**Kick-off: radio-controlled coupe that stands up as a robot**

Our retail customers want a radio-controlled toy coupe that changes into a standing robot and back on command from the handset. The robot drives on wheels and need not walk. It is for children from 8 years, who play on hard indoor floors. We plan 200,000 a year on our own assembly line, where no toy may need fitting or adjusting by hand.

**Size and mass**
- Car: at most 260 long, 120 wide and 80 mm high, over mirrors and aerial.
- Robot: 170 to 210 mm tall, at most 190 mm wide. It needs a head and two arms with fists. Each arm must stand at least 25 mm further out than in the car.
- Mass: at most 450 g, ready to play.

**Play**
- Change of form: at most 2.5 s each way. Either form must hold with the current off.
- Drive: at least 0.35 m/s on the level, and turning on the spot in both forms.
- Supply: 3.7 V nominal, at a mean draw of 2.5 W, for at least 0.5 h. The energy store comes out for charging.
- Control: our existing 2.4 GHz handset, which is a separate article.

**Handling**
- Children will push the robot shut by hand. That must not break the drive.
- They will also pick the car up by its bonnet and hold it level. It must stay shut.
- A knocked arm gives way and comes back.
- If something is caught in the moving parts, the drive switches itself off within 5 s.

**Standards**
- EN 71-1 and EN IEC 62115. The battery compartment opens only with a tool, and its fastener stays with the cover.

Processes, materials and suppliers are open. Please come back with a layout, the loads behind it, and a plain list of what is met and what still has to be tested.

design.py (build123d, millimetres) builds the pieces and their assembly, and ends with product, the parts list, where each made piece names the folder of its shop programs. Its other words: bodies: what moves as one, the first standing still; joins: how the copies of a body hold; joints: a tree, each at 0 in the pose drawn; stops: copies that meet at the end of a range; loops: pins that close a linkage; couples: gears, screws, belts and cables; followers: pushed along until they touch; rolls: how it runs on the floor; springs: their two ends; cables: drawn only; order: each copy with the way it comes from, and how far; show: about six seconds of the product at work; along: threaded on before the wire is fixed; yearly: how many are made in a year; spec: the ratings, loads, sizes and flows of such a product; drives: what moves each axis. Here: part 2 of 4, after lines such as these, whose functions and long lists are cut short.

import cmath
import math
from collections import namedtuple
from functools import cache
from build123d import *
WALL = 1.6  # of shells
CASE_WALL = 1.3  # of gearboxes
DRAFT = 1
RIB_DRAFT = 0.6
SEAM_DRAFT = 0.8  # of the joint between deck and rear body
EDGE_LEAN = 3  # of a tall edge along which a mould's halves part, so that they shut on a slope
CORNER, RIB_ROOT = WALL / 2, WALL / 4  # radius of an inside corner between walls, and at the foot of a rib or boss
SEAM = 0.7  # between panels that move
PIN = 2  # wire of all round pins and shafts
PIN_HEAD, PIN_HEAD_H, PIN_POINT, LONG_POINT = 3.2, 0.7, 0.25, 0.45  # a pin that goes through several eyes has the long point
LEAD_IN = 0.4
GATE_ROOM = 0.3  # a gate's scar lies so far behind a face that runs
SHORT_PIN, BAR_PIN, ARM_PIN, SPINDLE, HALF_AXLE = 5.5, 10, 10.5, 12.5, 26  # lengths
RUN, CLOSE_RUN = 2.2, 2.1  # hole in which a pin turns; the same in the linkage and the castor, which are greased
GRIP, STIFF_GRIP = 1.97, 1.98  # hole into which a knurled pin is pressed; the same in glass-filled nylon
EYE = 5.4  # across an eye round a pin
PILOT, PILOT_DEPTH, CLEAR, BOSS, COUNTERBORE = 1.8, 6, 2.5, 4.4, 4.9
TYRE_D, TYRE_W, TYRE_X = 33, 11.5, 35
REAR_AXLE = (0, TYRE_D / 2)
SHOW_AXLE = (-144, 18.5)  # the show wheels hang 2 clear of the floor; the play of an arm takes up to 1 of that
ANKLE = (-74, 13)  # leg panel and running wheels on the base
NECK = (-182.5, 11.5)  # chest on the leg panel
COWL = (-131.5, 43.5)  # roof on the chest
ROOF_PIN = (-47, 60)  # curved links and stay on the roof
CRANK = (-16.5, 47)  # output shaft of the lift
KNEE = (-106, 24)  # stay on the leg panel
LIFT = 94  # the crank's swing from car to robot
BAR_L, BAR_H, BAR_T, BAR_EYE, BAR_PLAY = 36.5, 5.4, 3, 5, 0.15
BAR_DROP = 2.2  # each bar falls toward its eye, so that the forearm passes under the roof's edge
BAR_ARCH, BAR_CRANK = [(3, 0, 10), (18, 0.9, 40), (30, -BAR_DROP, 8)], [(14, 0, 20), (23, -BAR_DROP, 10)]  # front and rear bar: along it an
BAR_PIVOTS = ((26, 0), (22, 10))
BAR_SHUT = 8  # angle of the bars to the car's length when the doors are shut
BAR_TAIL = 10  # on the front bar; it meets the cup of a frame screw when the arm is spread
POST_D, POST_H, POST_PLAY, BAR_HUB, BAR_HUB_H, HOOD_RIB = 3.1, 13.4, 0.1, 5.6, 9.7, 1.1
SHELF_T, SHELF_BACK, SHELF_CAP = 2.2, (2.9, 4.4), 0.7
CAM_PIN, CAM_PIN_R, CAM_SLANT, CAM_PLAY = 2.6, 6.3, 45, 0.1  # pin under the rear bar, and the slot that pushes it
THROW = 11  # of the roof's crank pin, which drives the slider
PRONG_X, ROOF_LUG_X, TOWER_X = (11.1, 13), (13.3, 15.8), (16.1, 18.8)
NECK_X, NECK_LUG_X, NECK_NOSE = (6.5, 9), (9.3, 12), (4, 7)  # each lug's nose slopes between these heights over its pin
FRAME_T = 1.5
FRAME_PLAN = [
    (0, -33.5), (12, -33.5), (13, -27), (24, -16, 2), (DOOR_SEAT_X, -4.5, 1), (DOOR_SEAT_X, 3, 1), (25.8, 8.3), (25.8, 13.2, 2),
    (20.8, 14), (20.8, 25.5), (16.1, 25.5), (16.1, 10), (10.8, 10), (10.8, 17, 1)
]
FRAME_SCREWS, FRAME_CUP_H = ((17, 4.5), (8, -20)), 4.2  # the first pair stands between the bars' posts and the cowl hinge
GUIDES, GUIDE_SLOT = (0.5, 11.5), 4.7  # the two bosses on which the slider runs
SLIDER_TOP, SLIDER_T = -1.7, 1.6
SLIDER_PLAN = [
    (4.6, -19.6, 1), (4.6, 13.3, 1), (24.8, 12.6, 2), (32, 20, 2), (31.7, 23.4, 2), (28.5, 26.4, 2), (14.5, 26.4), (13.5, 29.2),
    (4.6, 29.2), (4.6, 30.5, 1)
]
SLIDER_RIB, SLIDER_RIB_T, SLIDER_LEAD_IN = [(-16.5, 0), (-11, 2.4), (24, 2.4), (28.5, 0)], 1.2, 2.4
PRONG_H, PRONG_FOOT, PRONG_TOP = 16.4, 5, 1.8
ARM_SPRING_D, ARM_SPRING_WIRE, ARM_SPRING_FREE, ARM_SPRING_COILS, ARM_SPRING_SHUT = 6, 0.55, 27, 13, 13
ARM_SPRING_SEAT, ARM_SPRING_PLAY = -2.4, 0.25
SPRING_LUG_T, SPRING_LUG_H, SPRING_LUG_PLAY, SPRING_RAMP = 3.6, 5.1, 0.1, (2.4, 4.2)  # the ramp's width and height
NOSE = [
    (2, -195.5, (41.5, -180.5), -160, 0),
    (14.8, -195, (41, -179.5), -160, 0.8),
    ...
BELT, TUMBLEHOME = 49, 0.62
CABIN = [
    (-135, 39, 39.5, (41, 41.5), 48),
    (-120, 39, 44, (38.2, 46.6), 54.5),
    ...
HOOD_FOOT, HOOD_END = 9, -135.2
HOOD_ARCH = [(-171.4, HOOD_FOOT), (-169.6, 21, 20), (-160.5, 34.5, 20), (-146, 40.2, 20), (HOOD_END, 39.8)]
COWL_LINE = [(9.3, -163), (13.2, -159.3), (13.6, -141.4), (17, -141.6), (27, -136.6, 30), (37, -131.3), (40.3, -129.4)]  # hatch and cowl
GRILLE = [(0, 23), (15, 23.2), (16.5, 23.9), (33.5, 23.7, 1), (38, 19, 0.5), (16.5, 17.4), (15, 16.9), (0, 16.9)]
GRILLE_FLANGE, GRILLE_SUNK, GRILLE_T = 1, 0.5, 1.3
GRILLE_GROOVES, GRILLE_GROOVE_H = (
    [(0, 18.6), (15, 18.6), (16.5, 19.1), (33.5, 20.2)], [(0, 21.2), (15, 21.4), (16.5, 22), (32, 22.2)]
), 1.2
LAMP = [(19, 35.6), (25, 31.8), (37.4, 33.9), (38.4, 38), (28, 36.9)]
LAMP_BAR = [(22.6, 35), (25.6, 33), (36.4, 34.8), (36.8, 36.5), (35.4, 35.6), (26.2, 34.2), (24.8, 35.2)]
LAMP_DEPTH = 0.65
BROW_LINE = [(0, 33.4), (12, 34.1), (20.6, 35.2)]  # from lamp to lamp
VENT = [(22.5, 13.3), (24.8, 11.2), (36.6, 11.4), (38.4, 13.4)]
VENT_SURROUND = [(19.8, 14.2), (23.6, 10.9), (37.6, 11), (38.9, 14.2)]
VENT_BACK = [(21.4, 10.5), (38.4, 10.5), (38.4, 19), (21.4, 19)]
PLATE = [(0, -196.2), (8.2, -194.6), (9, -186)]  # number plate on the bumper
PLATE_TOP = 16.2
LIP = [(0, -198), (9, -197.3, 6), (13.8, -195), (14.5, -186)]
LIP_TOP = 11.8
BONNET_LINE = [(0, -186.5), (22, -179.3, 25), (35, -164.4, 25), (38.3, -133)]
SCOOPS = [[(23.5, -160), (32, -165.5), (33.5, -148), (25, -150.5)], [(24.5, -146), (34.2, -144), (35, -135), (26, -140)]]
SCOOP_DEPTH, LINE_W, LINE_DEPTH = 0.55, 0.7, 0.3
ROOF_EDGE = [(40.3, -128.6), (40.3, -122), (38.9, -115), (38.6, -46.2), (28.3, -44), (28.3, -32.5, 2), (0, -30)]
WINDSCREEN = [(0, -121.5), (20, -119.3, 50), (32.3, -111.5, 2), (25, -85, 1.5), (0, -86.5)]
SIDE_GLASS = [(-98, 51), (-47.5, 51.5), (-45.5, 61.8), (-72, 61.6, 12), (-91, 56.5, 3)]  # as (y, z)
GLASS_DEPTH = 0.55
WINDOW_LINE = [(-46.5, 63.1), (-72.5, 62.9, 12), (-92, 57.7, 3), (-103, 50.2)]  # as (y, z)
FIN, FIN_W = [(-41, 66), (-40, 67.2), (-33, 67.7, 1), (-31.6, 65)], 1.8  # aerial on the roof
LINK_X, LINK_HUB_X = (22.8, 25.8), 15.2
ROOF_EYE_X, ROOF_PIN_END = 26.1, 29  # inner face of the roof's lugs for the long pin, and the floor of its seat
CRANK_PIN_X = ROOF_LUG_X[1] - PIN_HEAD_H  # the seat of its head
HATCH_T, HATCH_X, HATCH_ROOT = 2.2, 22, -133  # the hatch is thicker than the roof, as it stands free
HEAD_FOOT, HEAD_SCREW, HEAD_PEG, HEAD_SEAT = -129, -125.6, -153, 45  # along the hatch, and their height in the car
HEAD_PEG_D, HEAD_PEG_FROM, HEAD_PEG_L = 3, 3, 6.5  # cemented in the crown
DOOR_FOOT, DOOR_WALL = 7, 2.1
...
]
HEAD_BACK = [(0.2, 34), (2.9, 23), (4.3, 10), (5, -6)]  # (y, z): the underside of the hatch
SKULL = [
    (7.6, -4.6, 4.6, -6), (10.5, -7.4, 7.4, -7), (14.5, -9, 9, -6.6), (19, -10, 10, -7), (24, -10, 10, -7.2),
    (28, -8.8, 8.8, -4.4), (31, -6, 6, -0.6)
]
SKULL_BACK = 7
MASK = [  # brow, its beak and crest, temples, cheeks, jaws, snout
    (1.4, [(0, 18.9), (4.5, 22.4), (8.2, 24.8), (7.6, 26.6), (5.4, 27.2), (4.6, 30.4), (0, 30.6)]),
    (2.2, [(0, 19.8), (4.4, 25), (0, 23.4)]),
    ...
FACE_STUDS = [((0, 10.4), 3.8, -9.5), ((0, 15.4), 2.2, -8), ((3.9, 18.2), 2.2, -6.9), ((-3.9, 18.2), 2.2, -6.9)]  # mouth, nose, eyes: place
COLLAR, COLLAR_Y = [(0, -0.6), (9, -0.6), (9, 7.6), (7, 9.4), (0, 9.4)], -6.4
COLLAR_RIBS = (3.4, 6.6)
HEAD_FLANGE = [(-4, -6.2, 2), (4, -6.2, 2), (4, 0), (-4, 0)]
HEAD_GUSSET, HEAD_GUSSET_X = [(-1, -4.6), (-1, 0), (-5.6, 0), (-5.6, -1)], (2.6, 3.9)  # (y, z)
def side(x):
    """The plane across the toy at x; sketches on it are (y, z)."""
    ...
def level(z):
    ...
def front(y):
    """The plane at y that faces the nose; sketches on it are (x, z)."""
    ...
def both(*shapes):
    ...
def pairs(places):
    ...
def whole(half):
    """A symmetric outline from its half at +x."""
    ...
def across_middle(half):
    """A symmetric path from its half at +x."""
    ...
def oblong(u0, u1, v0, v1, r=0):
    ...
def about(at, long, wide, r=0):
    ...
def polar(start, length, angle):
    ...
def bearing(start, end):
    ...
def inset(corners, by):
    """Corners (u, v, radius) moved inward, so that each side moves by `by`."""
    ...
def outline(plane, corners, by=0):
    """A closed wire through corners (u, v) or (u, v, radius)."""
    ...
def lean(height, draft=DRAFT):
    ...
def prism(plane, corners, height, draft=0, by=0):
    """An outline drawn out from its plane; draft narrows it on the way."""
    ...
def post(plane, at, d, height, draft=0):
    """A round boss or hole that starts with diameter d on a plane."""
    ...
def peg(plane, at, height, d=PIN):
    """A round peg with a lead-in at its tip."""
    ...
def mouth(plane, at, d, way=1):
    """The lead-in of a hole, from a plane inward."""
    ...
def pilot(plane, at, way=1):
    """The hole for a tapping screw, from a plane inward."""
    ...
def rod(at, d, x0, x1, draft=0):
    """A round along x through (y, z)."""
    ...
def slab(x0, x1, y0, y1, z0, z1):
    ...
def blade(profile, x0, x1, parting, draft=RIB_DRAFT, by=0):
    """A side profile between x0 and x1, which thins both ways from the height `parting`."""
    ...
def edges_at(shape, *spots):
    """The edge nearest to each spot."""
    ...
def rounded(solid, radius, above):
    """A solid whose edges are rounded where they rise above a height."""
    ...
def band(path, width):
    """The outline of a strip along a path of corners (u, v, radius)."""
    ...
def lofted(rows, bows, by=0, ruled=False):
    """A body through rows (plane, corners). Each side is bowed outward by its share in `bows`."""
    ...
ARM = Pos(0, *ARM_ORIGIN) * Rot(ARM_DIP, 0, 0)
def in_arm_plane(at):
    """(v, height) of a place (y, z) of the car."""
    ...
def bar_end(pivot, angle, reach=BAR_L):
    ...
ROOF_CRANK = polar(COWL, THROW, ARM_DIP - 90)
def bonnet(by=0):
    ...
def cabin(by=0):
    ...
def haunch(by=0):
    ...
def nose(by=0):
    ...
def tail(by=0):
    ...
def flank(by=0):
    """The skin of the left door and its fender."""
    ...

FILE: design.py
@cache
def chest_body(by=0):
    plate = prism(level(-2), whole(PLATE), PLATE_TOP + 2 - by, DRAFT, by)
    lip = prism(level(-1), whole(LIP), LIP_TOP + 1 - by, DRAFT, by)
    return (bonnet(by) & nose(by)).solid().fuse(plate, lip).solid()


@cache
def roof_body(by=0):
    return bonnet(by).fuse(cabin(by)).solid()


@cache
def rear_body(by=0):
    return (haunch(by).fuse(cabin(by * SAIL_WALL / WALL)).solid() & tail(by)).solid()


def in_plan(corners):
    """Corners (y, z) on the cabin's side, as seen from above."""
    def width(y):
        (y0, w0, *_), (y1, w1, *_) = next((a, b) for a, b in zip(CABIN, CABIN[1:]) if b[0] >= y)
        return w0 + (w1 - w0) * (y - y0) / (y1 - y0)

    return [(width(y) - TUMBLEHOME * (z - BELT), y, *rest) for y, z, *rest in corners]


def sunk(cutters, body):
    """What of the cutters lies outside a body that is set in: they leave recesses of even depth."""
    return [solid for cutter in cutters for solid in cutter.cut(body).solids()]


# ---------------------------------------------------------------- chest
def hood_trim():
    """All that lies under the hood's lower edge and in its wheel arches."""
    return prism(side(-90), [(-260, -40), (-260, HOOD_FOOT), *HOOD_ARCH, (-60, HOOD_ARCH[-1][1] + 3), (-60, -40)], 180)


def hood_rear_trim():
    edge = [*COWL_LINE, (COWL_LINE[-1][0], HOOD_END), (90, HOOD_END), (90, -60)]
    return prism(level(30), whole(edge), 70)


def through_nose(corners, by=0):
    """An outline (x, z) on the nose, drawn out along the arm plane, as the hood's mould opens."""
    _, middle, (corner_x, corner_y), *_ = NOSE[2]
    spots = [(x, in_arm_plane((middle + (corner_y - middle) * abs(x) / corner_x - 1, z))[1], *rest) for x, z, *rest in corners]
    return ARM * prism(front(-14), spots, 60, by=by)


def through_bonnet(corners):
    """An outline (x, y) on the bonnet, drawn out square to the arm plane."""
    return ARM * prism(level(8), [(x, in_arm_plane((y, BELT - 2))[0], *rest) for x, y, *rest in corners], 25)


def make_hood():
    with BuildPart() as hood:
        add(chest_body())
        add(chest_body(WALL), mode=Mode.SUBTRACT)
        add([hood_trim(), hood_rear_trim()], mode=Mode.SUBTRACT)
        add([through_nose(whole(GRILLE)), *both(through_nose(VENT))], mode=Mode.SUBTRACT)
        # recesses of lamps, vents, brow line, scoops and bonnet line
        lamp = through_nose(LAMP).cut(through_nose(LAMP_BAR)).solid()
        add(sunk(both(lamp), chest_body(LAMP_DEPTH)), mode=Mode.SUBTRACT)
        add(sunk(both(through_nose(VENT_SURROUND)), chest_body(SCOOP_DEPTH)), mode=Mode.SUBTRACT)
        add(sunk([through_nose(band(across_middle(BROW_LINE), LINE_W))], nose(LINE_DEPTH)), mode=Mode.SUBTRACT)
        add(sunk(both(*(through_bonnet(scoop) for scoop in SCOOPS)), bonnet(SCOOP_DEPTH)), mode=Mode.SUBTRACT)
        add(sunk([through_bonnet(band(across_middle(BONNET_LINE), LINE_W))], bonnet(LINE_DEPTH)), mode=Mode.SUBTRACT)
        # bosses for the chest frame's screws and sockets for its posts; ribs tie three of the four on each side into a box
        foot, corners = BAR_HUB_H + 2 * BAR_PLAY, [FRAME_SCREWS[0], *BAR_PIVOTS]
        ribs = [prism(level(foot + 0.6), band(run, HOOD_RIB), 14, -RIB_DRAFT) for run in zip(corners, corners[1:] + corners[:1])]
        bosses = [post(level(FRAME_CUP_H), at, BOSS, 24, -RIB_DRAFT) for at in FRAME_SCREWS]
        bosses += [post(level(foot), at, EYE, 15, -RIB_DRAFT) for at in BAR_PIVOTS]
        add([ARM * stud & bonnet(WALL - 0.5) for stud in both(*bosses[0].fuse(*bosses[1:], *ribs).solids())])
        add([ARM * post(level(FRAME_CUP_H), at, PILOT, 8, RIB_DRAFT) for at in pairs(FRAME_SCREWS)], mode=Mode.SUBTRACT)
        socket = POST_D - 2 * lean(foot, RIB_DRAFT) + BAR_PLAY
        for at in pairs(BAR_PIVOTS):
            add([ARM * post(level(foot), at, socket, 6.5, RIB_DRAFT), ARM * mouth(level(foot), at, socket)], mode=Mode.SUBTRACT)
    return hood.part


def make_grille():
    """Goes into the nose from behind, and is cemented by its flange, which also backs the two vents."""
    with BuildPart() as grille:
        add(through_nose(whole(GRILLE), 0.1) & nose(GRILLE_SUNK))
        add([
            flange & nose(WALL + 0.05) for flange in (through_nose(whole(GRILLE), -GRILLE_FLANGE), *both(through_nose(VENT_BACK)))
        ])
        add(nose(WALL + GRILLE_T), mode=Mode.SUBTRACT)
        grooves = [through_nose(band(across_middle(groove), GRILLE_GROOVE_H)) for groove in GRILLE_GROOVES]
        add(sunk(grooves, nose(WALL - 0.2)), mode=Mode.SUBTRACT)
    return grille.part


def spring_tunnel(by=0):
    """The room of the arm spring, open toward the slider; a negative `by` gives its walls."""
    half, far = ARM_SPRING_D / 2 + ARM_SPRING_PLAY, ARM_SPRING_SEAT - ARM_SPRING_SHUT - THROW - SPRING_LUG_T - 0.8
    top = SLIDER_TOP + ARM_SPRING_D + 2 * ARM_SPRING_PLAY
    room = prism(
        level(-FRAME_T), oblong(-half, half, far, ARM_SPRING_SEAT + lean(ARM_SPRING_D, RIB_DRAFT)), top + FRAME_T - by, RIB_DRAFT,
        by
    )
    seat = room.faces().sort_by(Axis.Y)[-1].edges()  # stays square, so that the spring's end lies flat
    return room.fillet(CASE_WALL / 2 - by / 2, [edge for edge in room.edges() if edge not in seat and edge.center().Z > 0])


def pin_holes(at, reach):
    """For a pin that goes in from the left: it passes the left lug, and its knurled point grips in the right one."""
    return [rod(at, CLOSE_RUN, 0, reach), rod(at, GRIP, 0, -reach)]


def make_chest_frame():
    """Carries the neck and cowl hinges, the arm bars and the slider; drawn in the arm plane."""
    cowl, neck = in_arm_plane(COWL), in_arm_plane(NECK)
    r = EYE / 2
    tower = [(FRAME_SCREWS[0][1], -0.5), (cowl[0] + r + 0.3, -0.5), (cowl[0] + r, cowl[1] + r, r), (cowl[0] - r, cowl[1] + r, r)]
    edge, (tip, root) = FRAME_PLAN[0][1], (neck[1] + above for above in NECK_NOSE)
    lug = [
        (neck[0] + r + 1.3, -0.5), (neck[0] + r, neck[1] - r, r), (neck[0] - r + 0.2, neck[1] - r, r), (neck[0] - r - 0.2, tip),
        (edge - lean(root + FRAME_T, EDGE_LEAN), root), (edge, -FRAME_T), (edge + 1, -0.5)
    ]
    seat = ARM_SPRING_SEAT - ARM_SPRING_SHUT
    window = oblong(-SPRING_RAMP[0] / 2 - 0.3, SPRING_RAMP[0] / 2 + 0.3, seat - THROW - SPRING_LUG_T - 0.6, seat)
    with BuildPart() as frame:
        add(prism(level(-FRAME_T), whole(FRAME_PLAN), FRAME_T))
        add(spring_tunnel(-CASE_WALL))
        fillet(frame.faces().filter_by_position(Axis.Z, -0.01, 0.01)[0].inner_wires()[0].edges(), CASE_WALL / 2)
        add(both(blade(tower, *TOWER_X, 0), blade(lug, *NECK_LUG_X, -FRAME_T)))
        fillet(edges_at(frame, *pairs([(TOWER_X[1], (tower[0][0] + tower[1][0]) / 2, 0)])), CASE_WALL / 2)
        add([post(level(0), at, TOWER_D, FRAME_CUP_H, DRAFT) for at in pairs(FRAME_SCREWS)])
        add([post(level(SLIDER_TOP - SLIDER_T - 0.2), (0, v), BOSS, 3) for v in GUIDES])
        add([post(level(0), (0, v), BOSS, 3) for v in GUIDES])
        add([post(level(0), at, POST_D, POST_H, RIB_DRAFT) for at in pairs(BAR_PIVOTS)])
        tips = [edge for edge in frame.edges().filter_by(GeomType.CIRCLE) if abs(edge.arc_center.Z - POST_H) < 0.01]
        chamfer(tips, LEAD_IN)
        add([spring_tunnel(), prism(level(0), window, 10)], mode=Mode.SUBTRACT)
        add(
            [post(level(-FRAME_T), at, COUNTERBORE, FRAME_CUP_H + FRAME_T - WALL, DRAFT) for at in pairs(FRAME_SCREWS)],
            mode=Mode.SUBTRACT
        )
        holes = [*((at, CLEAR) for at in pairs(FRAME_SCREWS)), *(((0, v), PILOT) for v in GUIDES)]
        add([post(level(-5), at, d, 12) for at, d in holes], mode=Mode.SUBTRACT)
        add([rod(cowl, CLOSE_RUN, -TOWER_X[1] - 1, TOWER_X[1] + 1), *pin_holes(neck, NECK_LUG_X[1] + 1)], mode=Mode.SUBTRACT)
    return frame.part


def slot_outline(start, end, width):
    way = bearing(start, end)
    return [
        (*polar(polar(at, width / 2, way + along), width / 2, way + across), width / 2)
        for at, along, across in ((start, 180, -90), (end, 0, -90), (end, 0, 90), (start, 180, 90))
    ]


def make_slider():
    """Its slanted slots swing the arm bars. The spring pushes it forward, and the roof's crank pin pushes it back by its prongs.

    So an arm that is knocked or pushed shut gives way. Its lug in the spring's tunnel is its front guide, 31 or more ahead of the
    rear boss, and the ramp on the lug pushes the spring back as the slider is put on.
    """
    face = in_arm_plane(COWL)[0] + PIN / 2
    prong = [
        (face, SLIDER_TOP), (face + PRONG_FOOT, SLIDER_TOP), (face + PRONG_TOP, SLIDER_TOP + PRONG_H),
        (face + lean(PRONG_H, RIB_DRAFT), SLIDER_TOP + PRONG_H)
    ]
    seat, half = ARM_SPRING_SEAT - ARM_SPRING_SHUT, ARM_SPRING_D / 2 + ARM_SPRING_PLAY - SPRING_LUG_PLAY
    back, top, (ramp_w, ramp_h) = seat - SPRING_LUG_T, SLIDER_TOP + SPRING_LUG_H, SPRING_RAMP
    ramp = [(back + 0.1, top), (seat - 0.1, top), (back + 0.6, top + ramp_h), (back + 0.15, top + ramp_h)]
    screw_x, screw_v = FRAME_SCREWS[0]
    cam_start = bar_end(BAR_PIVOTS[1], BAR_SHUT, CAM_PIN_R)
    cam_end = polar(cam_start, 2 * CAM_PIN_R * math.sin(math.radians(CAM_SLANT - BAR_SHUT)) + 0.3, CAM_SLANT)
    (tongue_x, tip, _), under = SLIDER_PLAN[0], SLIDER_TOP - SLIDER_T
    lead_in = [(tip, under), (tip + SLIDER_LEAD_IN, under), (tip, under + SLIDER_T / 2)]
    with BuildPart() as slider:
        add(prism(level(SLIDER_TOP), whole(SLIDER_PLAN), -SLIDER_T))
        add(prism(side(-tongue_x), lead_in, 2 * tongue_x), mode=Mode.SUBTRACT)
        add(both(blade([(v, under - depth) for v, depth in SLIDER_RIB], tongue_x - SLIDER_RIB_T, tongue_x, under)))
        add(both(blade(prong, *PRONG_X, SLIDER_TOP)))
        add(prism(level(SLIDER_TOP), oblong(-half, half, back, seat), SPRING_LUG_H, RIB_DRAFT))
        add(blade(ramp, -ramp_w / 2, ramp_w / 2, top))
        cam = slot_outline(polar(cam_start, -0.4, CAM_SLANT), cam_end, CAM_PIN + CAM_PLAY)
        notch = slot_outline((screw_x, screw_v), (screw_x, screw_v + THROW), COUNTERBORE + 0.2)  # for a frame screw and its driver
        add(both(*(prism(level(0), corners, -5) for corners in (cam, notch))), mode=Mode.SUBTRACT)
        add(prism(level(0), slot_outline((0, GUIDES[0] - 0.3), (0, GUIDES[1] + THROW), GUIDE_SLOT), -5), mode=Mode.SUBTRACT)
    return slider.part


def bar_bore(height=BAR_HUB_H):
    return post(level(-BAR_H / 2), (0, 0), POST_D + POST_PLAY, height, RIB_DRAFT)


def arm_bar(bends, tail=0):
    """A bar along y from its hub in the chest to its eye in the forearm; z = 0 is its middle at the hub."""
    path, parting = [(-tail, 0), *bends, (BAR_L, -BAR_DROP)], -BAR_DROP / 2
    eye = (-BAR_DROP - BAR_H / 2, BAR_H / 2 - BAR_DROP)
    with BuildPart() as bar:
        add(blade(band(path, BAR_H), -BAR_T / 2, BAR_T / 2, parting))
        for at, d, ends in (((0, 0), BAR_HUB, (-BAR_H / 2, BAR_HUB_H - BAR_H / 2)), ((0, BAR_L), BAR_EYE, eye)):
            add([post(level(parting), at, d, end - parting, RIB_DRAFT) for end in ends])
        add([bar_bore(), mouth(level(-BAR_H / 2), (0, 0), POST_D)], mode=Mode.SUBTRACT)
        add([post(level(eye[0]), (0, BAR_L), STIFF_GRIP, BAR_H), mouth(level(eye[0]), (0, BAR_L), PIN)], mode=Mode.SUBTRACT)
    return bar.part


def make_front_bar():
    return arm_bar(BAR_ARCH, BAR_TAIL)


def make_rear_bar():
    with BuildPart() as bar:
        add(arm_bar(BAR_CRANK))
        add([  # runs in the slider
            post(level(-BAR_H / 2), (0, CAM_PIN_R), d, long)
            for d, long in ((BAR_T - 0.15, -FRAME_T), (CAM_PIN, SLIDER_TOP - SLIDER_T - 2 * BAR_PLAY))
        ])
    return bar.part


# ---------------------------------------------------------------- roof
def roof_plan():
    gap = inset(whole([*COWL_LINE, (COWL_LINE[-1][0], -60)]), SEAM - 0.2)[: len(COWL_LINE) - 1]
    return prism(level(40), whole([*gap, *ROOF_EDGE]), 40)


def make_roof():
    """Roof, windows and cowl; the hatch that carries the head is its front tongue."""
    r = EYE / 2
    (hinge_y, hinge_z), (crank_y, crank_z), (pin_y, pin_z) = COWL, ROOF_CRANK, ROOF_PIN
    lever = [
        (hinge_y - r - 0.8, 54), (hinge_y - r, hinge_z - 2), (crank_y - r, crank_z - r, r),
        (crank_y + r, crank_z - r, r), (hinge_y + r + 4, 54)
    ]
    eye = [
        (pin_y - r - 0.3, 68), (pin_y - r + 0.2, pin_z - r + 0.2, r), (pin_y + r - 0.2, pin_z - r + 0.2, r), (pin_y + r + 0.1, 68)
    ]
    with BuildPart() as roof:
        add(roof_body() & roof_plan())
        hatch = slab(-HATCH_X, HATCH_X, -170, HATCH_ROOT, 40, 60).cut(bonnet(HATCH_T))
        add(roof_body(WALL).cut(hatch), mode=Mode.SUBTRACT)
        panes = [prism(level(45), whole(WINDSCREEN), 30), *both(prism(level(45), in_plan(SIDE_GLASS), 30))]
        add(sunk(panes, cabin(GLASS_DEPTH).fuse(bonnet(-0.3)).solid()), mode=Mode.SUBTRACT)
        add(sunk(both(prism(level(45), band(in_plan(WINDOW_LINE), LINE_W - 0.2), 30)), cabin(LINE_DEPTH)), mode=Mode.SUBTRACT)
        add(blade(FIN, -FIN_W / 2, FIN_W / 2, 60, 3).cut(cabin(WALL - 0.6)))
        add([lug & bonnet(WALL - 0.6) for lug in both(blade(lever, *ROOF_LUG_X, hinge_z + 11))])
        add([lug & cabin(WALL - 0.6) for lug in both(blade(eye, ROOF_EYE_X, ROOF_EYE_X + 8, 68))])
        add(post(level(HEAD_SEAT), (0, HEAD_SCREW), BOSS, 10, -RIB_DRAFT) & bonnet(WALL - 0.6))  # holds the head
        tip = level(HEAD_SEAT + HEAD_PEG_FROM - HEAD_PEG_L)  # of the peg in the head's crown
        add(post(tip, (0, HEAD_PEG), HEAD_PEG_D - 2 * lean(HEAD_PEG_L, RIB_DRAFT), 13, -RIB_DRAFT) & bonnet(WALL - 0.6))
        add(pilot(level(HEAD_SEAT), (0, HEAD_SCREW)), mode=Mode.SUBTRACT)
        lugs = ROOF_LUG_X[1] + 1
        add([rod(COWL, GRIP, -lugs, lugs), *pin_holes(ROOF_CRANK, lugs)], mode=Mode.SUBTRACT)
        add(rod(ROOF_CRANK, PIN_HEAD + 0.1, CRANK_PIN_X, lugs), mode=Mode.SUBTRACT)
        # the long pin goes in through the left window, and stops on the floor of a blind hole on the right
        add([rod(ROOF_PIN, CLOSE_RUN, 0, 40), rod(ROOF_PIN, GRIP, 0, -ROOF_PIN_END)], mode=Mode.SUBTRACT)
    return roof.part


# ---------------------------------------------------------------- arms
def door_profile():
    lip = inset([*HOOD_ARCH, (HOOD_END, 0), (HOOD_ARCH[0][0] - 1, 0)], SEAM)[1 : len(HOOD_ARCH)]
    return [
        (HOOD_ARCH[0][0] + SEAM + 0.2, DOOR_FOOT + 1), *lip[:-1], (DOOR_REAR[0][0], lip[-1][1]), *DOOR_REAR,
        (SHOW_AXLE[0], DOOR_FOOT)
    ]


def arch(axle, r):
    """A wheel arch that runs straight down from its axle."""
    y, z = axle
    return [(y - r - 0.5, -30), (y + r + 0.5, -30), (y + r, z + r, r), (y - r, z + r, r)]


def well(x0, x1, grow=0, draft=0):
    """The room of a show wheel, from x0 to x1."""
    return rod(SHOW_AXLE, 2 * (WELL_R + grow), x0, x1, draft)


def make_door_left():
    with BuildPart() as door:
        add(flank())
        add(prism(side(30), BLISTER, 25) & flank(-0.9))
        add(flank(DOOR_WALL), mode=Mode.SUBTRACT)
        add(well(WELL_X[1], 50, WALL, -2 * DRAFT) & flank(WALL - 0.6))
        add(prism(side(36), door_profile(), 20), mode=Mode.INTERSECT)
        add(well(WELL_X[1] - 3, 52, -0.1, -2 * DRAFT), mode=Mode.SUBTRACT)
        # shut line, handle, vent and strakes; then the tab at its front and the mirror
        add(sunk([prism(side(38), band(DOOR_LINE, LINE_W), 12)], flank(LINE_DEPTH)), mode=Mode.SUBTRACT)
        add(sunk([prism(side(38), corners, 12) for corners in (HANDLE, FENDER_VENT)], flank(SCOOP_DEPTH)), mode=Mode.SUBTRACT)
        add(sunk([prism(side(38), corners, 12) for corners in (DOOR_STRAKE, FENDER_STRAKE)], flank(RELIEF)), mode=Mode.SUBTRACT)
        add((prism(side(40), DOOR_TAB, 10) & flank(-DOOR_TAB_PROUD)).cut(flank(WALL - 0.6)))
        add(Solid.make_loft([outline(side(x), MIRROR, by) for x, by in zip(MIRROR_X, MIRROR_TAPER)], ruled=True))
        add(prism(side(MIRROR_X[0] - 0.6), MIRROR_STALK, 4.5, 5).cut(flank(WALL - 0.6)))
        add([rod(at, BOSS, BRACKET_X[1], 48, -RIB_DRAFT) & flank(WALL - 0.6) for at in ARM_SCREWS])
        add([pilot(side(BRACKET_X[1]), at) for at in ARM_SCREWS], mode=Mode.SUBTRACT)
    return door.part


def make_door_right():
    with BuildPart() as door:
        add(make_door_left().mirror(Plane.YZ), clean=False)
    return door.part


DOOR_PIVOTS = [bar_end(pivot, BAR_SHUT) for pivot in BAR_PIVOTS]
FORK = (-BAR_DROP, BAR_H + 2 * BAR_PLAY - BAR_DROP)  # between the forearm's two shelves, above the arm plane
SHELVES = ((FORK[0] - SHELF_T, FORK[0]), (FORK[1], FORK[1] + SHELF_T + SHELF_CAP))
BAR_PIN_SEAT, BAR_PIN_ROOM = SHELVES[0][0] - 0.1, BAR_PIN + 0.2

def make_forearm_left():
    """Wheel well with the fist on its inner wall, and the bracket in which the arm bars turn."""
    inner, joint = WELL_X
    (front_x, front_v), (rear_x, rear_v) = DOOR_PIVOTS
    back = [rear_v + behind for behind in SHELF_BACK]
    shelf = [
        (BRACKET_X[1] - 0.3, front_v - 7), (front_x - 3, front_v - 3, 2), (rear_x - 2.9, rear_v - 2.3, 2.3),
        (rear_x - 2.7, rear_v + 1.8, 2.5), (rear_x + 1, back[1] + 0.1), (BRACKET_X[1] - 0.3, back[1] + 0.3)
    ]
    (tip, face), (web, end), edge = HOOK_X, HOOK_Y, BRACKET[1][0]
    hook = [(BRACKET_X[0], web - 0.1), (tip, web), (tip, end), (face, end), (face, edge + 0.25), (BRACKET_X[0], edge)]
    with BuildPart() as forearm:
        add(well(joint, inner, WALL, DRAFT))
        fillet(forearm.edges().filter_by(GeomType.CIRCLE).sort_by(Axis.X)[0], 1.2)
        # bracket, hollow forearm with its panels, and the cups of its two screws
        add(prism(side(BRACKET_X[0]), BRACKET, BRACKET_X[1] - BRACKET_X[0]))
        add(prism(side(BRACKET_X[0]), FOREARM, FOREARM_X - BRACKET_X[0], FOREARM_FACET))
        add([
            prism(side(FOREARM_X), oblong(*run, FOREARM[0][1] + 3.4, FOREARM[2][1] - 3.4, 0.6), -RELIEF, 12)
            for run in FOREARM_PANELS
        ])
        hollow = prism(side(BRACKET_X[1]), FOREARM, FOREARM_X - BRACKET_X[0], FOREARM_FACET, WALL / 2)
        hollow = hollow.fillet(CORNER, hollow.edges() - hollow.edges().group_by(Axis.X)[-1])
        add(hollow.cut(well(joint, inner, WALL, DRAFT)), mode=Mode.SUBTRACT)
        add([rod(at, TOWER_D, FOREARM_X + 1, BRACKET_X[1], DRAFT) for at in ARM_SCREWS])
        add([rod(at, COUNTERBORE, BRACKET_X[0], FOREARM_X, -RIB_DRAFT) for at in ARM_SCREWS], mode=Mode.SUBTRACT)
        # shelves above and below the eyes of the bars
        for low, high in SHELVES:
            taper = prism(side(BRACKET_X[1]), oblong(0, 70, low - 0.1, high + 0.1), -16, RIB_DRAFT)
            add(ARM * (prism(level(low - 1), shelf, high - low + 2) & taper).solid())
        roots = [(ARM * Pos(BRACKET_X[0], (front_v + rear_v) / 2, height)).position for faces in SHELVES for height in faces]
        fillet(edges_at(forearm, *roots), CORNER)
        add(ARM * prism(side(BRACKET_X[1]), oblong(*back, FORK[0] - 1, FORK[1] + 1), rear_x + 1.2 - BRACKET_X[1], RIB_DRAFT))
        # hook that holds the door shut
        add(prism(level(HOOK_Z[0]), hook, 10) & prism(side(BRACKET_X[0]), oblong(-100, -80, *HOOK_Z), -10, DRAFT))
        # fist, wrist, cuff and fingers
        add([prism(side(inner + 0.5), corners, x - inner - 0.5, 4) for corners, x in ((FIST, FIST_X), (WRIST, WRIST_X))])
        add(rod(SHOW_AXLE, CUFF_D, inner + 0.5, CUFF_X, 4))
        for k in range(FINGERS):
            z = FIST[0][1] + 0.9 + k * FINGER_PITCH
            add([
                prism(side(FIST_X + 0.2), oblong(y, y + long, z, z + FINGER_H, 0.8), -1.2, 12)
                for y, long in ((-158.3 + 0.3 * k, 3.4), (-154.5 + 0.3 * k, 3.6 - 0.3 * k))
            ])
        add(prism(side(WRIST_X + 0.4), WRIST, -2, by=2.2), mode=Mode.SUBTRACT)
        add(rod(SHOW_AXLE, CUFF_D - 3.4, CUFF_X, SHOW_BEARING_X), mode=Mode.SUBTRACT)
        # room of the wheel, and holes
        rooms = [well(joint, inner + WALL, 0, DRAFT)] + [
            prism(side(inner + WALL), [(y, z, WALL + 1.1) for y, z, _ in corners], x - inner, 4, WALL)
            for corners, x in ((FIST, FIST_X), (WRIST, WRIST_X + 0.3))
        ]
        add([room.fillet(CORNER, room.faces().sort_by(Axis.X)[0].edges()) for room in rooms], mode=Mode.SUBTRACT)
        add(slab(20, 50, -180, -110, -10, DOOR_FOOT + 0.6), mode=Mode.SUBTRACT)
        add([rod(SHOW_AXLE, CLOSE_RUN, 25, 40), *(rod(at, CLEAR, 30, 40) for at in ARM_SCREWS)], mode=Mode.SUBTRACT)
        add([ARM * post(level(BAR_PIN_SEAT), at, CLOSE_RUN, BAR_PIN_ROOM) for at in DOOR_PIVOTS], mode=Mode.SUBTRACT)
    return forearm.part


def make_forearm_right():
    with BuildPart() as forearm:
        add(make_forearm_left().mirror(Plane.YZ), clean=False)
    return forearm.part


# ---------------------------------------------------------------- base
def toe_block(by=0, radius=0):
    block = blade([corner[:2] if radius else corner for corner in TOE_BLOCK], -TOE_BLOCK_X, TOE_BLOCK_X, FLOOR, 2, by)
    block = rounded(block, radius, FLOOR) if radius else block
    return (block & prism(level(-4), whole(TOE_BLOCK_PLAN), 22, DRAFT, by)).solid()


def lift_box(by=0):
    return (prism(level(-2), whole(DECK_PLAN), 52, RIB_DRAFT, by) & prism(front(0), whole(DECK_SIDE), 70, by=by)).solid()


def between_flanges():
    """The room between the flanges at the deck's rear edges, which narrows upward."""
    return prism(level(FLOOR), oblong(-DECK_FLANGE_X, DECK_FLANGE_X, -70, 0), CABIN_SHELF, EDGE_LEAN)


def castor_room():
    return Pos(*CASTOR_AT) * Solid.revolve(Face(outline(Plane.XZ, CASTOR_ROOM)), 360, Axis.Z)


def deck_blocks(by=0, radius=0):
    """Toes, feet, shins, sills and the box round the lift, which all stand on the tray; `radius` rounds their edges."""
    inner, outer = SLOT_X
    blocks = both(
        *(
            blade(profile, x0, x1, FLOOR, RIB_DRAFT, by)
            for profile, x0, x1 in (
                (TOE, FOOT_X + 0.4, inner - 0.2), (FOOT, FOOT_X, inner - 0.1), (SHIN, SHIN_X, inner), (SILL, outer, SILL_X)
            )
        )
    )
    blocks += [blade(APRON, -APRON_X, APRON_X, FLOOR, DRAFT, by), blade(INSTEP, -INSTEP_X, INSTEP_X, FLOOR, RIB_DRAFT, by)]
    blocks += [post(level(20), (0, BUTTON_Y), BUTTON_D + 1.5 - 2 * by, BUTTON_TOP - 20 - by, 4), lift_box(by)]
    return [*(rounded(block, radius, FLOOR) if radius else block for block in blocks), toe_block(by, radius)]


def deck_corners():
    """The middles of the inside corners in which the blocks meet, in groups that are rounded together."""
    (inner, outer), shin_top, sill_top, (floor_y, floor) = SLOT_X, SHIN[3][1], SILL[-2][1], APRON[6]
    return [
        [(inner, CABIN_FRONT, shin_top / 2), ((SHIN_X + inner) / 2, CABIN_FRONT, shin_top)],
        [(outer, CABIN_FRONT, sill_top / 2), ((outer + SILL_X) / 2, CABIN_FRONT, sill_top)],
        [(SHIN_X, BUTTON_Y, floor), (SHIN_X, floor_y + 2, floor + 4), (0, floor_y, floor)],
        [(TOE_BLOCK_X, sum(y for y, _ in run) / 2, sum(z for _, z in run) / 2) for run in (INSTEP[1:3], INSTEP[2:4])],
    ]


def deck_end():
    """All that lies behind the deck's rear edge."""
    return prism(level(CABIN_SHELF + 4), oblong(-60, 60, DECK_END, 0), -70, SEAM_DRAFT)


def louvres(run, wall, foot, tops):
    # each stands further out than the one above it, so that they leave the mould
    return both(
        *(prism(level(top), oblong(*run, wall - k * RELIEF, wall + 0.9), foot - top, -DRAFT) for k, top in enumerate(tops, 1))
    )


def make_deck():
    with BuildPart() as deck:
        add(deck_blocks())
        for corners in deck_corners():
            fillet(edges_at(deck, *pairs(corners)), CORNER)
        add(prism(level(FLOOR), whole(TOE_BAR), TOE_BAR_TOP - FLOOR))
        # tab on the toe bar, which stands in the window between the knees when the toy is a car
        add(prism(level(TOE_BAR_TOP), oblong(-TAB_W / 2, TAB_W / 2, *TAB_Y, 0.5), TAB_TOP - TOE_BAR_TOP, DRAFT))
        add(prism(level(TOE_BAR_TOP), oblong(1 - TAB_W / 2, TAB_W / 2 - 1, TAB_Y[0] - 0.2, TAB_Y[1]), TAB_LINE - TOE_BAR_TOP, DRAFT))
        root = oblong(0.2 - TAB_W / 2, TAB_W / 2 - 0.2, TAB_Y[0] + 0.2, TAB_ROOT, 0.5)
        add(prism(level(TOE_BAR_TOP), root, TAB_STEP - TOE_BAR_TOP, DRAFT))
        add(prism(level(FLOOR), root, 3.6, RIB_DRAFT, 1.25), mode=Mode.SUBTRACT)
        add(
            both(
                prism(
                    level(SHIN[2][1] - 0.5), oblong(*HEEL_STOP_X, LEG_BACK + 0.15, CABIN_FRONT + 1),
                    CABIN_SHELF - SHIN[2][1] + 0.3, RIB_DRAFT
                )
            )
        )
        # ribbed roller, straps over feet and shins, louvres and treads
        first = -(ROLLER_RIBS - 1) * ROLLER_PITCH / 2
        add([
            blade(ROLLER, x - ROLLER_RIB_W / 2, x + ROLLER_RIB_W / 2, ROLLER[0][1], DRAFT)
            for x in (first + k * ROLLER_PITCH for k in range(ROLLER_RIBS))
        ])
        add(
            both(
                *(blade(SHIN_STRAP, *run, SHIN_STRAP[0][1]) for run in SHIN_STRAPS),
                blade(FOOT_STRAP, *SHIN_STRAPS[1], FOOT_STRAP[0][1])
            )
        )
        add([prism(level(z - 2), oblong(-7, 7, y, y + 2), 2, 3) for y, z in APRON_STEPS])
        add(louvres(*FOOT_LOUVRES) + louvres(*BOX_LOUVRES))
        add(
            both(
                *(
                    prism(level(6.5), oblong(SLOT_X[1] + back, SILL_X - back, y, -88, 0.6), top - 6.5, 2)
                    for y, back, top in SILL_STEPS
                )
            )
        )
        add(both(prism(level(SILL[-2][1] - 1), about(SILL_PEG, SILL_PEG_W, SILL_PEG_W, 0.5), SILL_PEG_TOP + 1 - SILL[-2][1], 2)))
        # ramps that draw the doors shut
        catch = prism(front(CATCH_Y[1]), CATCH, 10) & prism(level(CATCH[0][1]), oblong(30, 40, *CATCH_Y), 11, RIB_DRAFT)
        add(both(catch.solid()))
        toe = blade(TOE, 0, 30, FLOOR, by=-RELIEF)
        add(both(*((prism(level(4.5), tread, 10).cut(prism(level(4), tread, 11, by=1.1)) & toe).solid() for tread in TREADS)))
        add(both(prism(side(SKIRT_X[0]), SKIRT, SKIRT_X[1] - SKIRT_X[0])))
        panel = oblong(SIDE_PANEL_X, 50, *SIDE_PANEL)  # open at its top, so that it leaves the mould
        add(both(prism(level(SIDE_PANEL_FOOT), panel, CABIN_SHELF - SIDE_PANEL_FOOT, -1.2)), mode=Mode.SUBTRACT)
        # hollow from below, open at the back and over the lift
        hollow = [*deck_blocks(WALL, CORNER), blade(TUNNEL, -TUNNEL_X, TUNNEL_X, FLOOR), castor_room()]
        add(hollow[0].fuse(*hollow[1:]).cut(*both(prism(level(-5), TOE_CUT, 17, by=-WALL))), mode=Mode.SUBTRACT)
        add(both(prism(level(0), TOE_CUT, 12)), mode=Mode.SUBTRACT)
        flanges = prism(level(FLOOR), oblong(-50, 50, DECK_FLANGE_Y, DECK_END + 5), CABIN_SHELF, -RIB_DRAFT)
        add((flanges & lift_box(WALL - 0.3)).cut(between_flanges()))
        add([slab(-60, 60, -140, 0, -20, FLOOR), deck_end()], mode=Mode.SUBTRACT)
        add(prism(level(30), whole(DECK_WELL), 30), mode=Mode.SUBTRACT)
        add(
            [
                post(level(BUTTON_TOP), at, 1.1, -0.4)
                for at in [(0, BUTTON_Y), *(polar((0, BUTTON_Y), 3, 45 * k) for k in range(8))]
            ],
            mode=Mode.SUBTRACT
        )
        # bosses for the tray's screws
        add(
            both(*(post(level(DECK_POST), at, BOSS, top - DECK_POST, -RIB_DRAFT) for at, top in zip(DECK_SCREWS, DECK_BOSS_TOPS)))
        )
        add([pilot(level(DECK_POST), at) for at in pairs(DECK_SCREWS)], mode=Mode.SUBTRACT)
        add(ankle_holes(), mode=Mode.SUBTRACT)
        # boss for the castor's spindle, and two ribs that hold the power switch down in its pocket
        add(post(level(CASTOR_Z[1]), CASTOR_AT, EYE, 9, -RIB_DRAFT) & toe_block(WALL - 0.5))
        add(post(level(CASTOR_Z[1]), CASTOR_AT, GRIP, SPINDLE_SEAT + SPINDLE - CASTOR_Z[1]), mode=Mode.SUBTRACT)
        rib = prism(
            level(POWER_SEAT + POWER_SIZE[2] + POWER_PLAY), about((POWER_PITCH / 2, POWER_SWITCH[1] - 1), 1.3, 5), 22, -RIB_DRAFT
        )
        add([hanging & blade(APRON, -APRON_X, APRON_X, FLOOR, DRAFT, WALL - 0.5) for hanging in both(rib)])
    return deck.part


def ankle_holes():
    """The pin goes in from the right, and grips on the left."""
    return [rod(ANKLE, CLOSE_RUN, 0, -SILL_X - 1), rod(ANKLE, GRIP, 0, SILL_X + 1)]


def rear_trim():
    """All that lies under the rear body's lower edge and in its wheel arches."""
    y, top = REAR_AXLE[0], REAR_AXLE[1] + REAR_ARCH_R
    ahead, behind = (ARCH_CROWN + lean(top - foot, EDGE_LEAN) for foot in (FLOOR, TAIL_LIFT))
    edge = [
        (-90, -30), (-90, FLOOR), (y - ahead, FLOOR), (y - ARCH_CROWN, top, REAR_ARCH_R), (y + ARCH_CROWN, top, REAR_ARCH_R),
        (y + behind, TAIL_LIFT), (90, TAIL_LIFT), (90, -30)
    ]
    return prism(side(-90), edge, 180)


def rear_front_trim():
    return prism(level(-10), whole([(BODY_FRONT[0][0], -90), *BODY_FRONT]), 100, SEAM_DRAFT, -lean(CABIN_SHELF + 14, SEAM_DRAFT))


def rear_bevel():
    """What the bevel takes off the left front edge; its ridge leans inward."""
    ridge, rise = (BODY_BEVEL_X, BODY_FRONT[0][1] + lean(CABIN_SHELF + 4 - FLOOR, SEAM_DRAFT)), CABIN_SHELF - FLOOR
    inner, outer = polar(ridge, -2, BODY_BEVEL), polar(ridge, 6, BODY_BEVEL)
    section = Face(outline(level(FLOOR), [inner, outer, (outer[0], inner[1])]))
    return Solid.extrude(section, (-lean(rise, EDGE_LEAN), -lean(rise, SEAM_DRAFT), rise))


def make_rear_body():
    with BuildPart() as body:
        add(rear_body())
        lip = prism(side(42), arch(REAR_AXLE, REAR_ARCH_R + ARCH_LIP), 10)
        sill = prism(side(42), BODY_SILL, 10)
        add([flare & haunch(-ARCH_PROUD) for flare in both(lip.fuse(sill).solid())])
        add(rear_body(WALL), mode=Mode.SUBTRACT)
        # each quarter panel is closed toward the front above the deck
        (x0, y0), (x1, y1) = BODY_FRONT[3], BODY_FRONT[2]
        closure = prism(level(CABIN_SHELF + 0.3), [(x0, y0 - 1), (x1, y1 - 1), (x1, y1 + 1.3), (x0, y0 + 1.3)], 20, -RIB_DRAFT)
        add([wall & cabin(1) for wall in both(closure)])
        add([wall & haunch(1) for wall in both(prism(level(0), BODY_RETURN, 50, -RIB_DRAFT))])
        add([rear_trim(), rear_front_trim()], mode=Mode.SUBTRACT)
        add(both(rear_bevel()), mode=Mode.SUBTRACT)
        add(
            sunk([prism(level(50), whole(REAR_GLASS), 25)], cabin(REAR_GLASS_DEPTH).fuse(haunch(-0.2)).solid()),
            mode=Mode.SUBTRACT
        )
        add(
            sunk(both(prism(level(50), in_plan(QUARTER_GLASS), 25)), cabin(REAR_GLASS_DEPTH).fuse(haunch(-0.2)).solid()),
            mode=Mode.SUBTRACT
        )
        add([post(level(BODY_POST), at, BOSS, 20, -RIB_DRAFT) & rear_body(WALL - 0.6) for at in pairs(BODY_SCREWS)])
        add([post(level(BODY_POST), at, PILOT, PILOT_DEPTH + 2, RIB_DRAFT) for at in pairs(BODY_SCREWS)], mode=Mode.SUBTRACT)
        # seats for the spoiler's pegs
        add([post(level(SPOILER_SEAT), at, BOSS, -3) for at in pairs([SPOILER_FOOT])])
        add([post(level(SPOILER_SEAT), at, BOSS + 1, 3) for at in pairs([SPOILER_FOOT])], mode=Mode.SUBTRACT)
        add([post(level(SPOILER_SEAT), at, RUN, -6) for at in pairs([SPOILER_FOOT])], mode=Mode.SUBTRACT)
    return body.part


def wing():
    rows = [
        (
            side(x),
            [
                (y - SPOILER_CHORD / 2, z - SPOILER_T), (y + SPOILER_CHORD / 2, z - SPOILER_T + 0.5),
                (y + SPOILER_CHORD / 2 - 0.5, z), (y - SPOILER_CHORD / 2 + 0.7, z - 0.9)
            ]
        )
        for x, y, z in sorted({*pairs(SPOILER)})
    ]
    return lofted(rows, (0, 0.1, 0.06, 0.15))


def make_spoiler():
    with BuildPart() as spoiler:
        add(wing())
        for x, y in pairs([SPOILER_FOOT]):
            add(prism(level(SPOILER_SEAT), oblong(x - 2, x + 2, y - 1.6, y + 2.2, 1.5), 2.6))
            add(peg(level(SPOILER_SEAT), (x, y), -3))
    return spoiler.part


# ---------------------------------------------------------------- leg panel and head
def limb(rows, back, by=0):
    """A rounded relief that stands on the plane y = back; its two ends lean in, for draft."""
    wires = []
    for k, (z, x0, x1, y) in enumerate(rows):
        end = (k == 0) - (k == len(rows) - 1)
        middle, half, depth = (x0 + x1) / 2, (x1 - x0) / 2 - by, back - y - by
        curve = [(-1, 0), (-0.96, 0.77), (-0.6, 1.215), (0.6, 1.215), (0.96, 0.77), (1, 0)]
        poles = [(middle + half * u, back - depth * v, z + end * (by + lean(depth * v, 3))) for u, v in curve]
        wires.append(Wire([Edge.make_bezier(*poles), Edge.make_line(poles[-1], poles[0])]))
    return Solid.make_loft(wires)


def plated(rows, back, plates):
    """Armour on a limb. An outline that starts on the middle line is a half; the others have a twin at -x if the limb lies on it."""
    solids = []
    for proud, corners in plates:
        centred = corners[0][0] == 0
        plate = prism(front(back + 1), whole(corners) if centred else corners, 22, RIB_DRAFT) & limb(rows, back, -proud)
        solids += both(*plate.solids()) if rows[0][1] < 0 and not centred else plate.solids()
    return solids


def leg_body(by=0):
    back = LEG_BACK + 0.9 + by
    web = prism(front(back), whole(LEG_WEB), back - LEG_WEB_Y - by, DRAFT, by)
    return [*both(*(limb(rows, back, by) for rows in LIMBS)), *(limb(rows, back, by) for rows in TRUNK), web]


def make_leg_panel():
    back, (bar_front, bar_back) = LEG_BACK + 0.9, ANKLE_BAR_Y
    with BuildPart() as panel:
        add(leg_body())
        for rows, plates in zip(LIMBS, ARMOUR):
            add(both(*plated(rows, back, plates)))
        for rows, plates in zip(TRUNK, TRUNK_ARMOUR):
            add(plated(rows, back, plates))
        add(
            both(
                prism(front(bar_back), ANKLE_BAR, bar_back - bar_front, DRAFT),
                prism(front(back), ANKLE_BRIDGE, back - ANKLE_BRIDGE_Y, DRAFT)
            )
        )
        add(both(prism(front(bar_back), ANKLE_BAR, bar_back - bar_front - WALL, DRAFT, ANKLE_BAR_WALL)), mode=Mode.SUBTRACT)
        add(leg_body(WALL), mode=Mode.SUBTRACT)
        add(slab(-40, 40, LEG_BACK, 0, 0, 130), mode=Mode.SUBTRACT)
        add(
            both(
                *(
                    fin(profile, *run, y)
                    for profile, run, y in (
                        (ANKLE_CHEEK, CHEEK_X, ANKLE[0]), (KNEE_LUG, KNEE_X, LEG_BACK), (NECK_CHEEK, NECK_X, upright(NECK)[0])
                    )
                )
            )
        )
        add(both(*leg_holes()), mode=Mode.SUBTRACT)
        add(both(rod(upright(KNEE), PIN_HEAD + 0.6, KNEE_X[1] + 0.3, 33)), mode=Mode.SUBTRACT)  # a straight way for the knee pins
        dimples = [post(front(back - 20), at, 0.9, -20) for at in ANKLE_RIVETS]
        add(both(*sunk(dimples, limb(LIMBS[0], back, -0.4))), mode=Mode.SUBTRACT)
    return panel.part


def upright(at):
    """Where a place of the car lies on the leg panel as it is drawn."""
    return polar(ANKLE, math.dist(ANKLE, at), bearing(ANKLE, at) - 90)


def fin(profile, x0, x1, parting):
    """A lug of the leg panel or the head, which thins both ways from y = parting."""
    return Rot(-90, 0, 0) * blade([(-z, y, *rest) for y, z, *rest in profile], x0, x1, parting)


def leg_holes():
    return [rod(upright(at), CLOSE_RUN, x0 - 0.5, x1 + 0.5) for at, (x0, x1) in ((ANKLE, CHEEK_X), (KNEE, KNEE_X), (NECK, NECK_X))]


def skull(by=0):
    collar = prism(front(SKULL_BACK + by), whole(COLLAR), SKULL_BACK - COLLAR_Y, DRAFT, by)
    return [limb(SKULL, SKULL_BACK + by, by), collar]


def head_trim():
    return prism(side(-20), [*HEAD_BACK, (30, HEAD_BACK[-1][1]), (30, HEAD_BACK[0][1])], 40)


def make_head():
    screw, socket = (0, HEAD_FOOT - HEAD_SCREW), (0, HEAD_FOOT - HEAD_PEG)
    with BuildPart() as head:
        add(skull())
        add(plated(SKULL, SKULL_BACK, MASK))
        add([post(front(-4), at, d + 0.6, -4 - y, 5) for at, d, y in FACE_STUDS])
        add(
            both(
                *(
                    prism(front(COLLAR_Y + 0.5), oblong(x - 0.9, x + 0.9, COLLAR[0][1] + 0.6, COLLAR[2][1] - 0.2), 1.3)
                    for x in COLLAR_RIBS
                )
            )
        )
        add(skull(WALL), mode=Mode.SUBTRACT)
        add(head_trim(), mode=Mode.SUBTRACT)
        # flange for the screw with its two gussets, and socket for the peg on the hatch
        add(prism(front(0), HEAD_FLANGE, WALL))
        add(both(fin(HEAD_GUSSET, *HEAD_GUSSET_X, HEAD_GUSSET[0][0])))
        top = front(HEAD_PEG_FROM)
        add(post(top, socket, EYE, HEAD_PEG_FROM - COLLAR_Y, -RIB_DRAFT))
        add([post(top, socket, HEAD_PEG_D + 0.1, HEAD_PEG_L + 1, RIB_DRAFT), mouth(top, socket, HEAD_PEG_D)], mode=Mode.SUBTRACT)
        add(post(front(1), screw, CLEAR, 4), mode=Mode.SUBTRACT)
    return head.part


# ---------------------------------------------------------------- links
def hexagon(across_flats, at=(0, 0)):
    return [polar(at, across_flats / math.sqrt(3), 60 * k) for k in range(6)]


def curved_link(cam_way):
    """Keyed on the output shaft; its cam points `cam_way` in the car, and works one limit switch."""
    path = [CRANK, *LINK_PATH, ROOF_PIN]
    nose_r = CAM_R + CAM_RISE + lean(LIMIT_SIZE[2] / 2, RIB_DRAFT)
    ramp = [(3, nose_r), (CAM_RAMP / 2, (CAM_R + nose_r) / 2), (CAM_RAMP, CAM_R - 0.2)]
    cam = [polar(CRANK, r, cam_way + angle) for angle, r in across_middle(ramp)]
    with BuildPart() as link:
        add(prism(side(LINK_X[0]), band(path, LINK_W), LINK_X[1] - LINK_X[0]))
        add([rod(at, d, *LINK_X) for at, d in ((CRANK, 2 * CAM_R + 0.2), (ROOF_PIN, LINK_W + 0.1))])
        add(rod(CRANK, 2 * CAM_R + 0.1, LINK_X[0], LINK_HUB_X, RIB_DRAFT))
        add([
            prism(side(LINK_X[0]), cam, LINK_HUB_X + 1 - LINK_X[0], RIB_DRAFT), prism(side(LINK_X[0]), cam, LINK_X[1] - LINK_X[0])
        ])
        add(rod(ROOF_PIN, EYE, LINK_X[0], STAY_T / 2 + 0.3, RIB_DRAFT))
        add(prism(side(LINK_X[1]), hexagon(HEX - 0.08, CRANK), LINK_HUB_X - LINK_X[1], -RIB_DRAFT), mode=Mode.SUBTRACT)
        add(rod(ROOF_PIN, CLOSE_RUN, LINK_X[1], 0, -RIB_DRAFT), mode=Mode.SUBTRACT)
        ends = ((LINK_X[1], CLOSE_RUN, -1), (STAY_T / 2 + 0.3, CLOSE_RUN + 0.3, 1))
        add([mouth(side(x), ROOF_PIN, d, way) for x, d, way in ends], mode=Mode.SUBTRACT)
    return link.part


def make_link_left():
    return curved_link(LIFT - 90)


def make_link_right():
    with BuildPart() as link:
        add(curved_link(-90).mirror(Plane.YZ), clean=False)
    return link.part


STAY_L = math.dist(KNEE, ROOF_PIN)


def make_stay():
    """Pulls the leg panel up as the curved links rise; drawn along y from its knee pin."""
    with BuildPart() as stay:
        add(prism(side(-STAY_T / 2), band([(0, 0), *STAY_PATH, (STAY_L, 0)], STAY_W), STAY_T))
        add([rod(at, EYE, -STAY_T / 2, STAY_T / 2) for at in ((0, 0), (STAY_L, 0))])
        add(
            both(
                rod((0, 0), EYE - 0.2, STAY_T / 2, KNEE_X[0] - 0.3, RIB_DRAFT),
                rod(STAY_BAR, STAY_BAR_D, 0, STAY_BAR_W / 2, DRAFT)
            )
        )
        add(
            [*both(rod((0, 0), STIFF_GRIP, KNEE_X[1] - SHORT_PIN - 0.2, KNEE_X[0])), rod((STAY_L, 0), CLOSE_RUN, -STAY_T, STAY_T)],
            mode=Mode.SUBTRACT
        )
        add(both(mouth(side(STAY_T / 2), (STAY_L, 0), CLOSE_RUN, -1)), mode=Mode.SUBTRACT)
    return stay.part

# ---------------------------------------------------------------- wheels, on their axis z with the outer face at z = 0
def rim_outside(seat):
    """Lip, flange, keys and barrel of a rim, which are also the room in its tyre."""
    back, (high, wide, long) = -RIM_LIP - FLANGE_T, TYRE_KEY
    key = prism(level(back), about((RIM_SEAT / 2, 0), high, wide), -long, 2)
    rounds = [
        post(level(0), (0, 0), RIM_D, -RIM_LIP), post(level(-RIM_LIP), (0, 0), FLANGE_D, -FLANGE_T),
        post(level(back), (0, 0), seat, -TYRE_W - back, DRAFT)
    ]
    return [*rounds, *(Rot(0, 0, 360 * k / SPOKES) * key for k in range(SPOKES))]


def make_rim():
    with BuildPart() as rim:
        add(rim_outside(RIM_SEAT))
        add(post(level(-TYRE_W), (0, 0), RIM_SEAT - 2 * RIM_WALL, TYRE_W, DRAFT), mode=Mode.SUBTRACT)
        with BuildSketch(level(-SPOKE_SUNK)):
            with PolarLocations(0, SPOKES):
                add(Face(outline(Plane.XY, [*((u, -v) for u, v in SPOKE), *SPOKE[-2::-1]])))
            Circle(HUB_D / 2 + 1)
        extrude(amount=-SPOKE_T)
        add(post(level(-SPOKE_SUNK - SPOKE_T), (0, 0), HUB_D, SPOKE_SUNK + SPOKE_T - HUB_DEPTH, DRAFT))
        with Locations(level(-SPOKE_SUNK)):
            with PolarLocations(HUB_D / 2, SPOKES, 180 / SPOKES):
                Hole(0.5, 0.5)
        seat = AXLE_END - TYRE_X - TYRE_W  # pressed home, the tyre stands 1.2 clear of the tray
        add(
            [post(level(-HUB_DEPTH), (0, 0), GRIP, HUB_DEPTH + seat), post(level(0), (0, 0), PIN, seat + 1.2, DRAFT)],
            mode=Mode.SUBTRACT
        )
    return rim.part


def make_tyre():
    with BuildPart() as tyre:
        with BuildSketch(Plane.XZ):
            add(Face(outline(Plane.XY, [(0, -TYRE_W), (TYRE_D / 2, -TYRE_W, 1), (TYRE_D / 2, 0, 1.2), (0, 0)])))
        revolve(axis=Axis.Z)
        add(rim_outside(RIM_SEAT - TYRE_STRETCH), mode=Mode.SUBTRACT)
        for z, turn in ((0, 0), (SIPE_L - TYRE_W, 180 / TREAD_BLOCKS)):
            with BuildSketch(level(z)):
                with PolarLocations(TYRE_D / 2, TREAD_BLOCKS, turn):
                    Rectangle(2 * TREAD_DEPTH, SIPE_W)
            extrude(amount=-SIPE_L, mode=Mode.SUBTRACT)
    return tyre.part


def make_running_wheel():
    """Narrow wheel beside each ankle."""
    width = RUNNER_X[1] - RUNNER_X[0]
    with BuildPart() as wheel:
        Cylinder(RUNNER_R, width, align=(Align.CENTER, Align.CENTER, Align.MIN))
        fillet(wheel.edges().filter_by(GeomType.CIRCLE), 0.6)
        with BuildSketch(Plane.XY):
            Circle(RUNNER_R - 1.8)
            Circle(2.6, mode=Mode.SUBTRACT)
        extrude(amount=width - 1.8, mode=Mode.SUBTRACT)
        Cylinder(RUN / 2, 3 * width, mode=Mode.SUBTRACT)
    return wheel.part


ROLLER_AXLE = (CASTOR_TRAIL, ROLLER_D / 2)


def make_castor():
    """Turns on a steel spindle that is pressed into the deck; drawn on its own axis, above the floor."""
    (y, z), (low, high), r = ROLLER_AXLE, CASTOR_Z, 2.2
    web = [(-0.9, low), (-1, z), (-0.9, CASTOR_WEB), (0.9, CASTOR_WEB), (1, z), (0.9, low)]
    cheek = [*web[:3], (1.5, CASTOR_WEB), (y + r, z + r, r), (y + r, z - r, r), (y - r, z - r), (1.5, low)]
    with BuildPart() as castor:
        add([post(level(z), (0, 0), CASTOR_HUB, end - z, RIB_DRAFT) for end in (low, high)])
        chamfer(castor.edges().group_by(Axis.Z)[-1], LEAD_IN)  # a narrow ring takes the weight
        add([blade(web, -CASTOR_CHEEK_X[0] - 0.5, CASTOR_CHEEK_X[0] + 0.5, z), *both(blade(cheek, *CASTOR_CHEEK_X, z))])
        add([post(level(0), (0, 0), CLOSE_RUN, high), rod(ROLLER_AXLE, CLOSE_RUN, -ARM_PIN, ARM_PIN)], mode=Mode.SUBTRACT)
    return castor.part


def make_castor_roller():
    with BuildPart() as roller:
        Cylinder(ROLLER_D / 2, ROLLER_W - 2 * GATE_ROOM)
        fillet(roller.edges().filter_by(GeomType.CIRCLE), 1.5)
        Cylinder(ROLLER_HUB / 2, ROLLER_W)  # only the hub rubs on the cheeks
        Cylinder(GRIP / 2, ROLLER_W, mode=Mode.SUBTRACT)
    return roller.part


# ---------------------------------------------------------------- tray
UNDERSIDE = FLOOR - TRAY_T
LID_Y = sum(BAY_Y) / 2
LID_SCREW = (LID_SCREW_X, LID_Y)
TOWERS = [*((at, DECK_POST) for at in pairs(DECK_SCREWS)), *((at, BODY_POST) for at in pairs(BODY_SCREWS))]


def bay(by=0):
    """The room of the cell and, beside it, those of its connector and of the lid's screw."""
    rooms = (
        (oblong(*BAY_X, BAY_Y[1] - BAY_W, BAY_Y[1], 1), BAY_TOP), (oblong(*BAY_X, *BAY_Y, 1), PLUG_ROOM_TOP),
        (slot_outline(LID_SCREW, (BAY_X[0] + 3, LID_Y), TOWER_D + 2 * LID_PLAY), LID_CUP_TOP)
    )
    solids = [prism(level(UNDERSIDE), corners, top - UNDERSIDE - by, RIB_DRAFT, by) for corners, top in rooms]
    return [solid.fillet(BAY_WALL / 2 - by, solid.edges().group_by(Axis.Z)[-1]) for solid in solids[:2]] + solids[2:]


def lid_notch():
    return prism(level(UNDERSIDE), about((BAY_X[1], LID_Y), 2 * BAY_WALL + 0.2, LID_TAB_W + 2 * LID_PLAY), TRAY_T + LID_T + LID_PLAY)


def power_well():
    return prism(level(UNDERSIDE), about(POWER_SWITCH, *POWER_SIZE[:2]), POWER_SEAT - UNDERSIDE - 1.2)


def tower_bores():
    return [post(level(UNDERSIDE), at, COUNTERBORE + 0.5, top - WALL - UNDERSIDE, RIB_DRAFT) for at, top in TOWERS]


def post_bores():
    """Core out the feet of the posts."""
    bores = [(*BOARD_SCREW, 3, 8), *((x, y, 2.4, top - PILOT_DEPTH - 1 - UNDERSIDE) for x, y, top in LIFT_EARS)]
    return [post(level(UNDERSIDE), (x, y), d, deep, DRAFT) for x, y, d, deep in pairs(bores)]
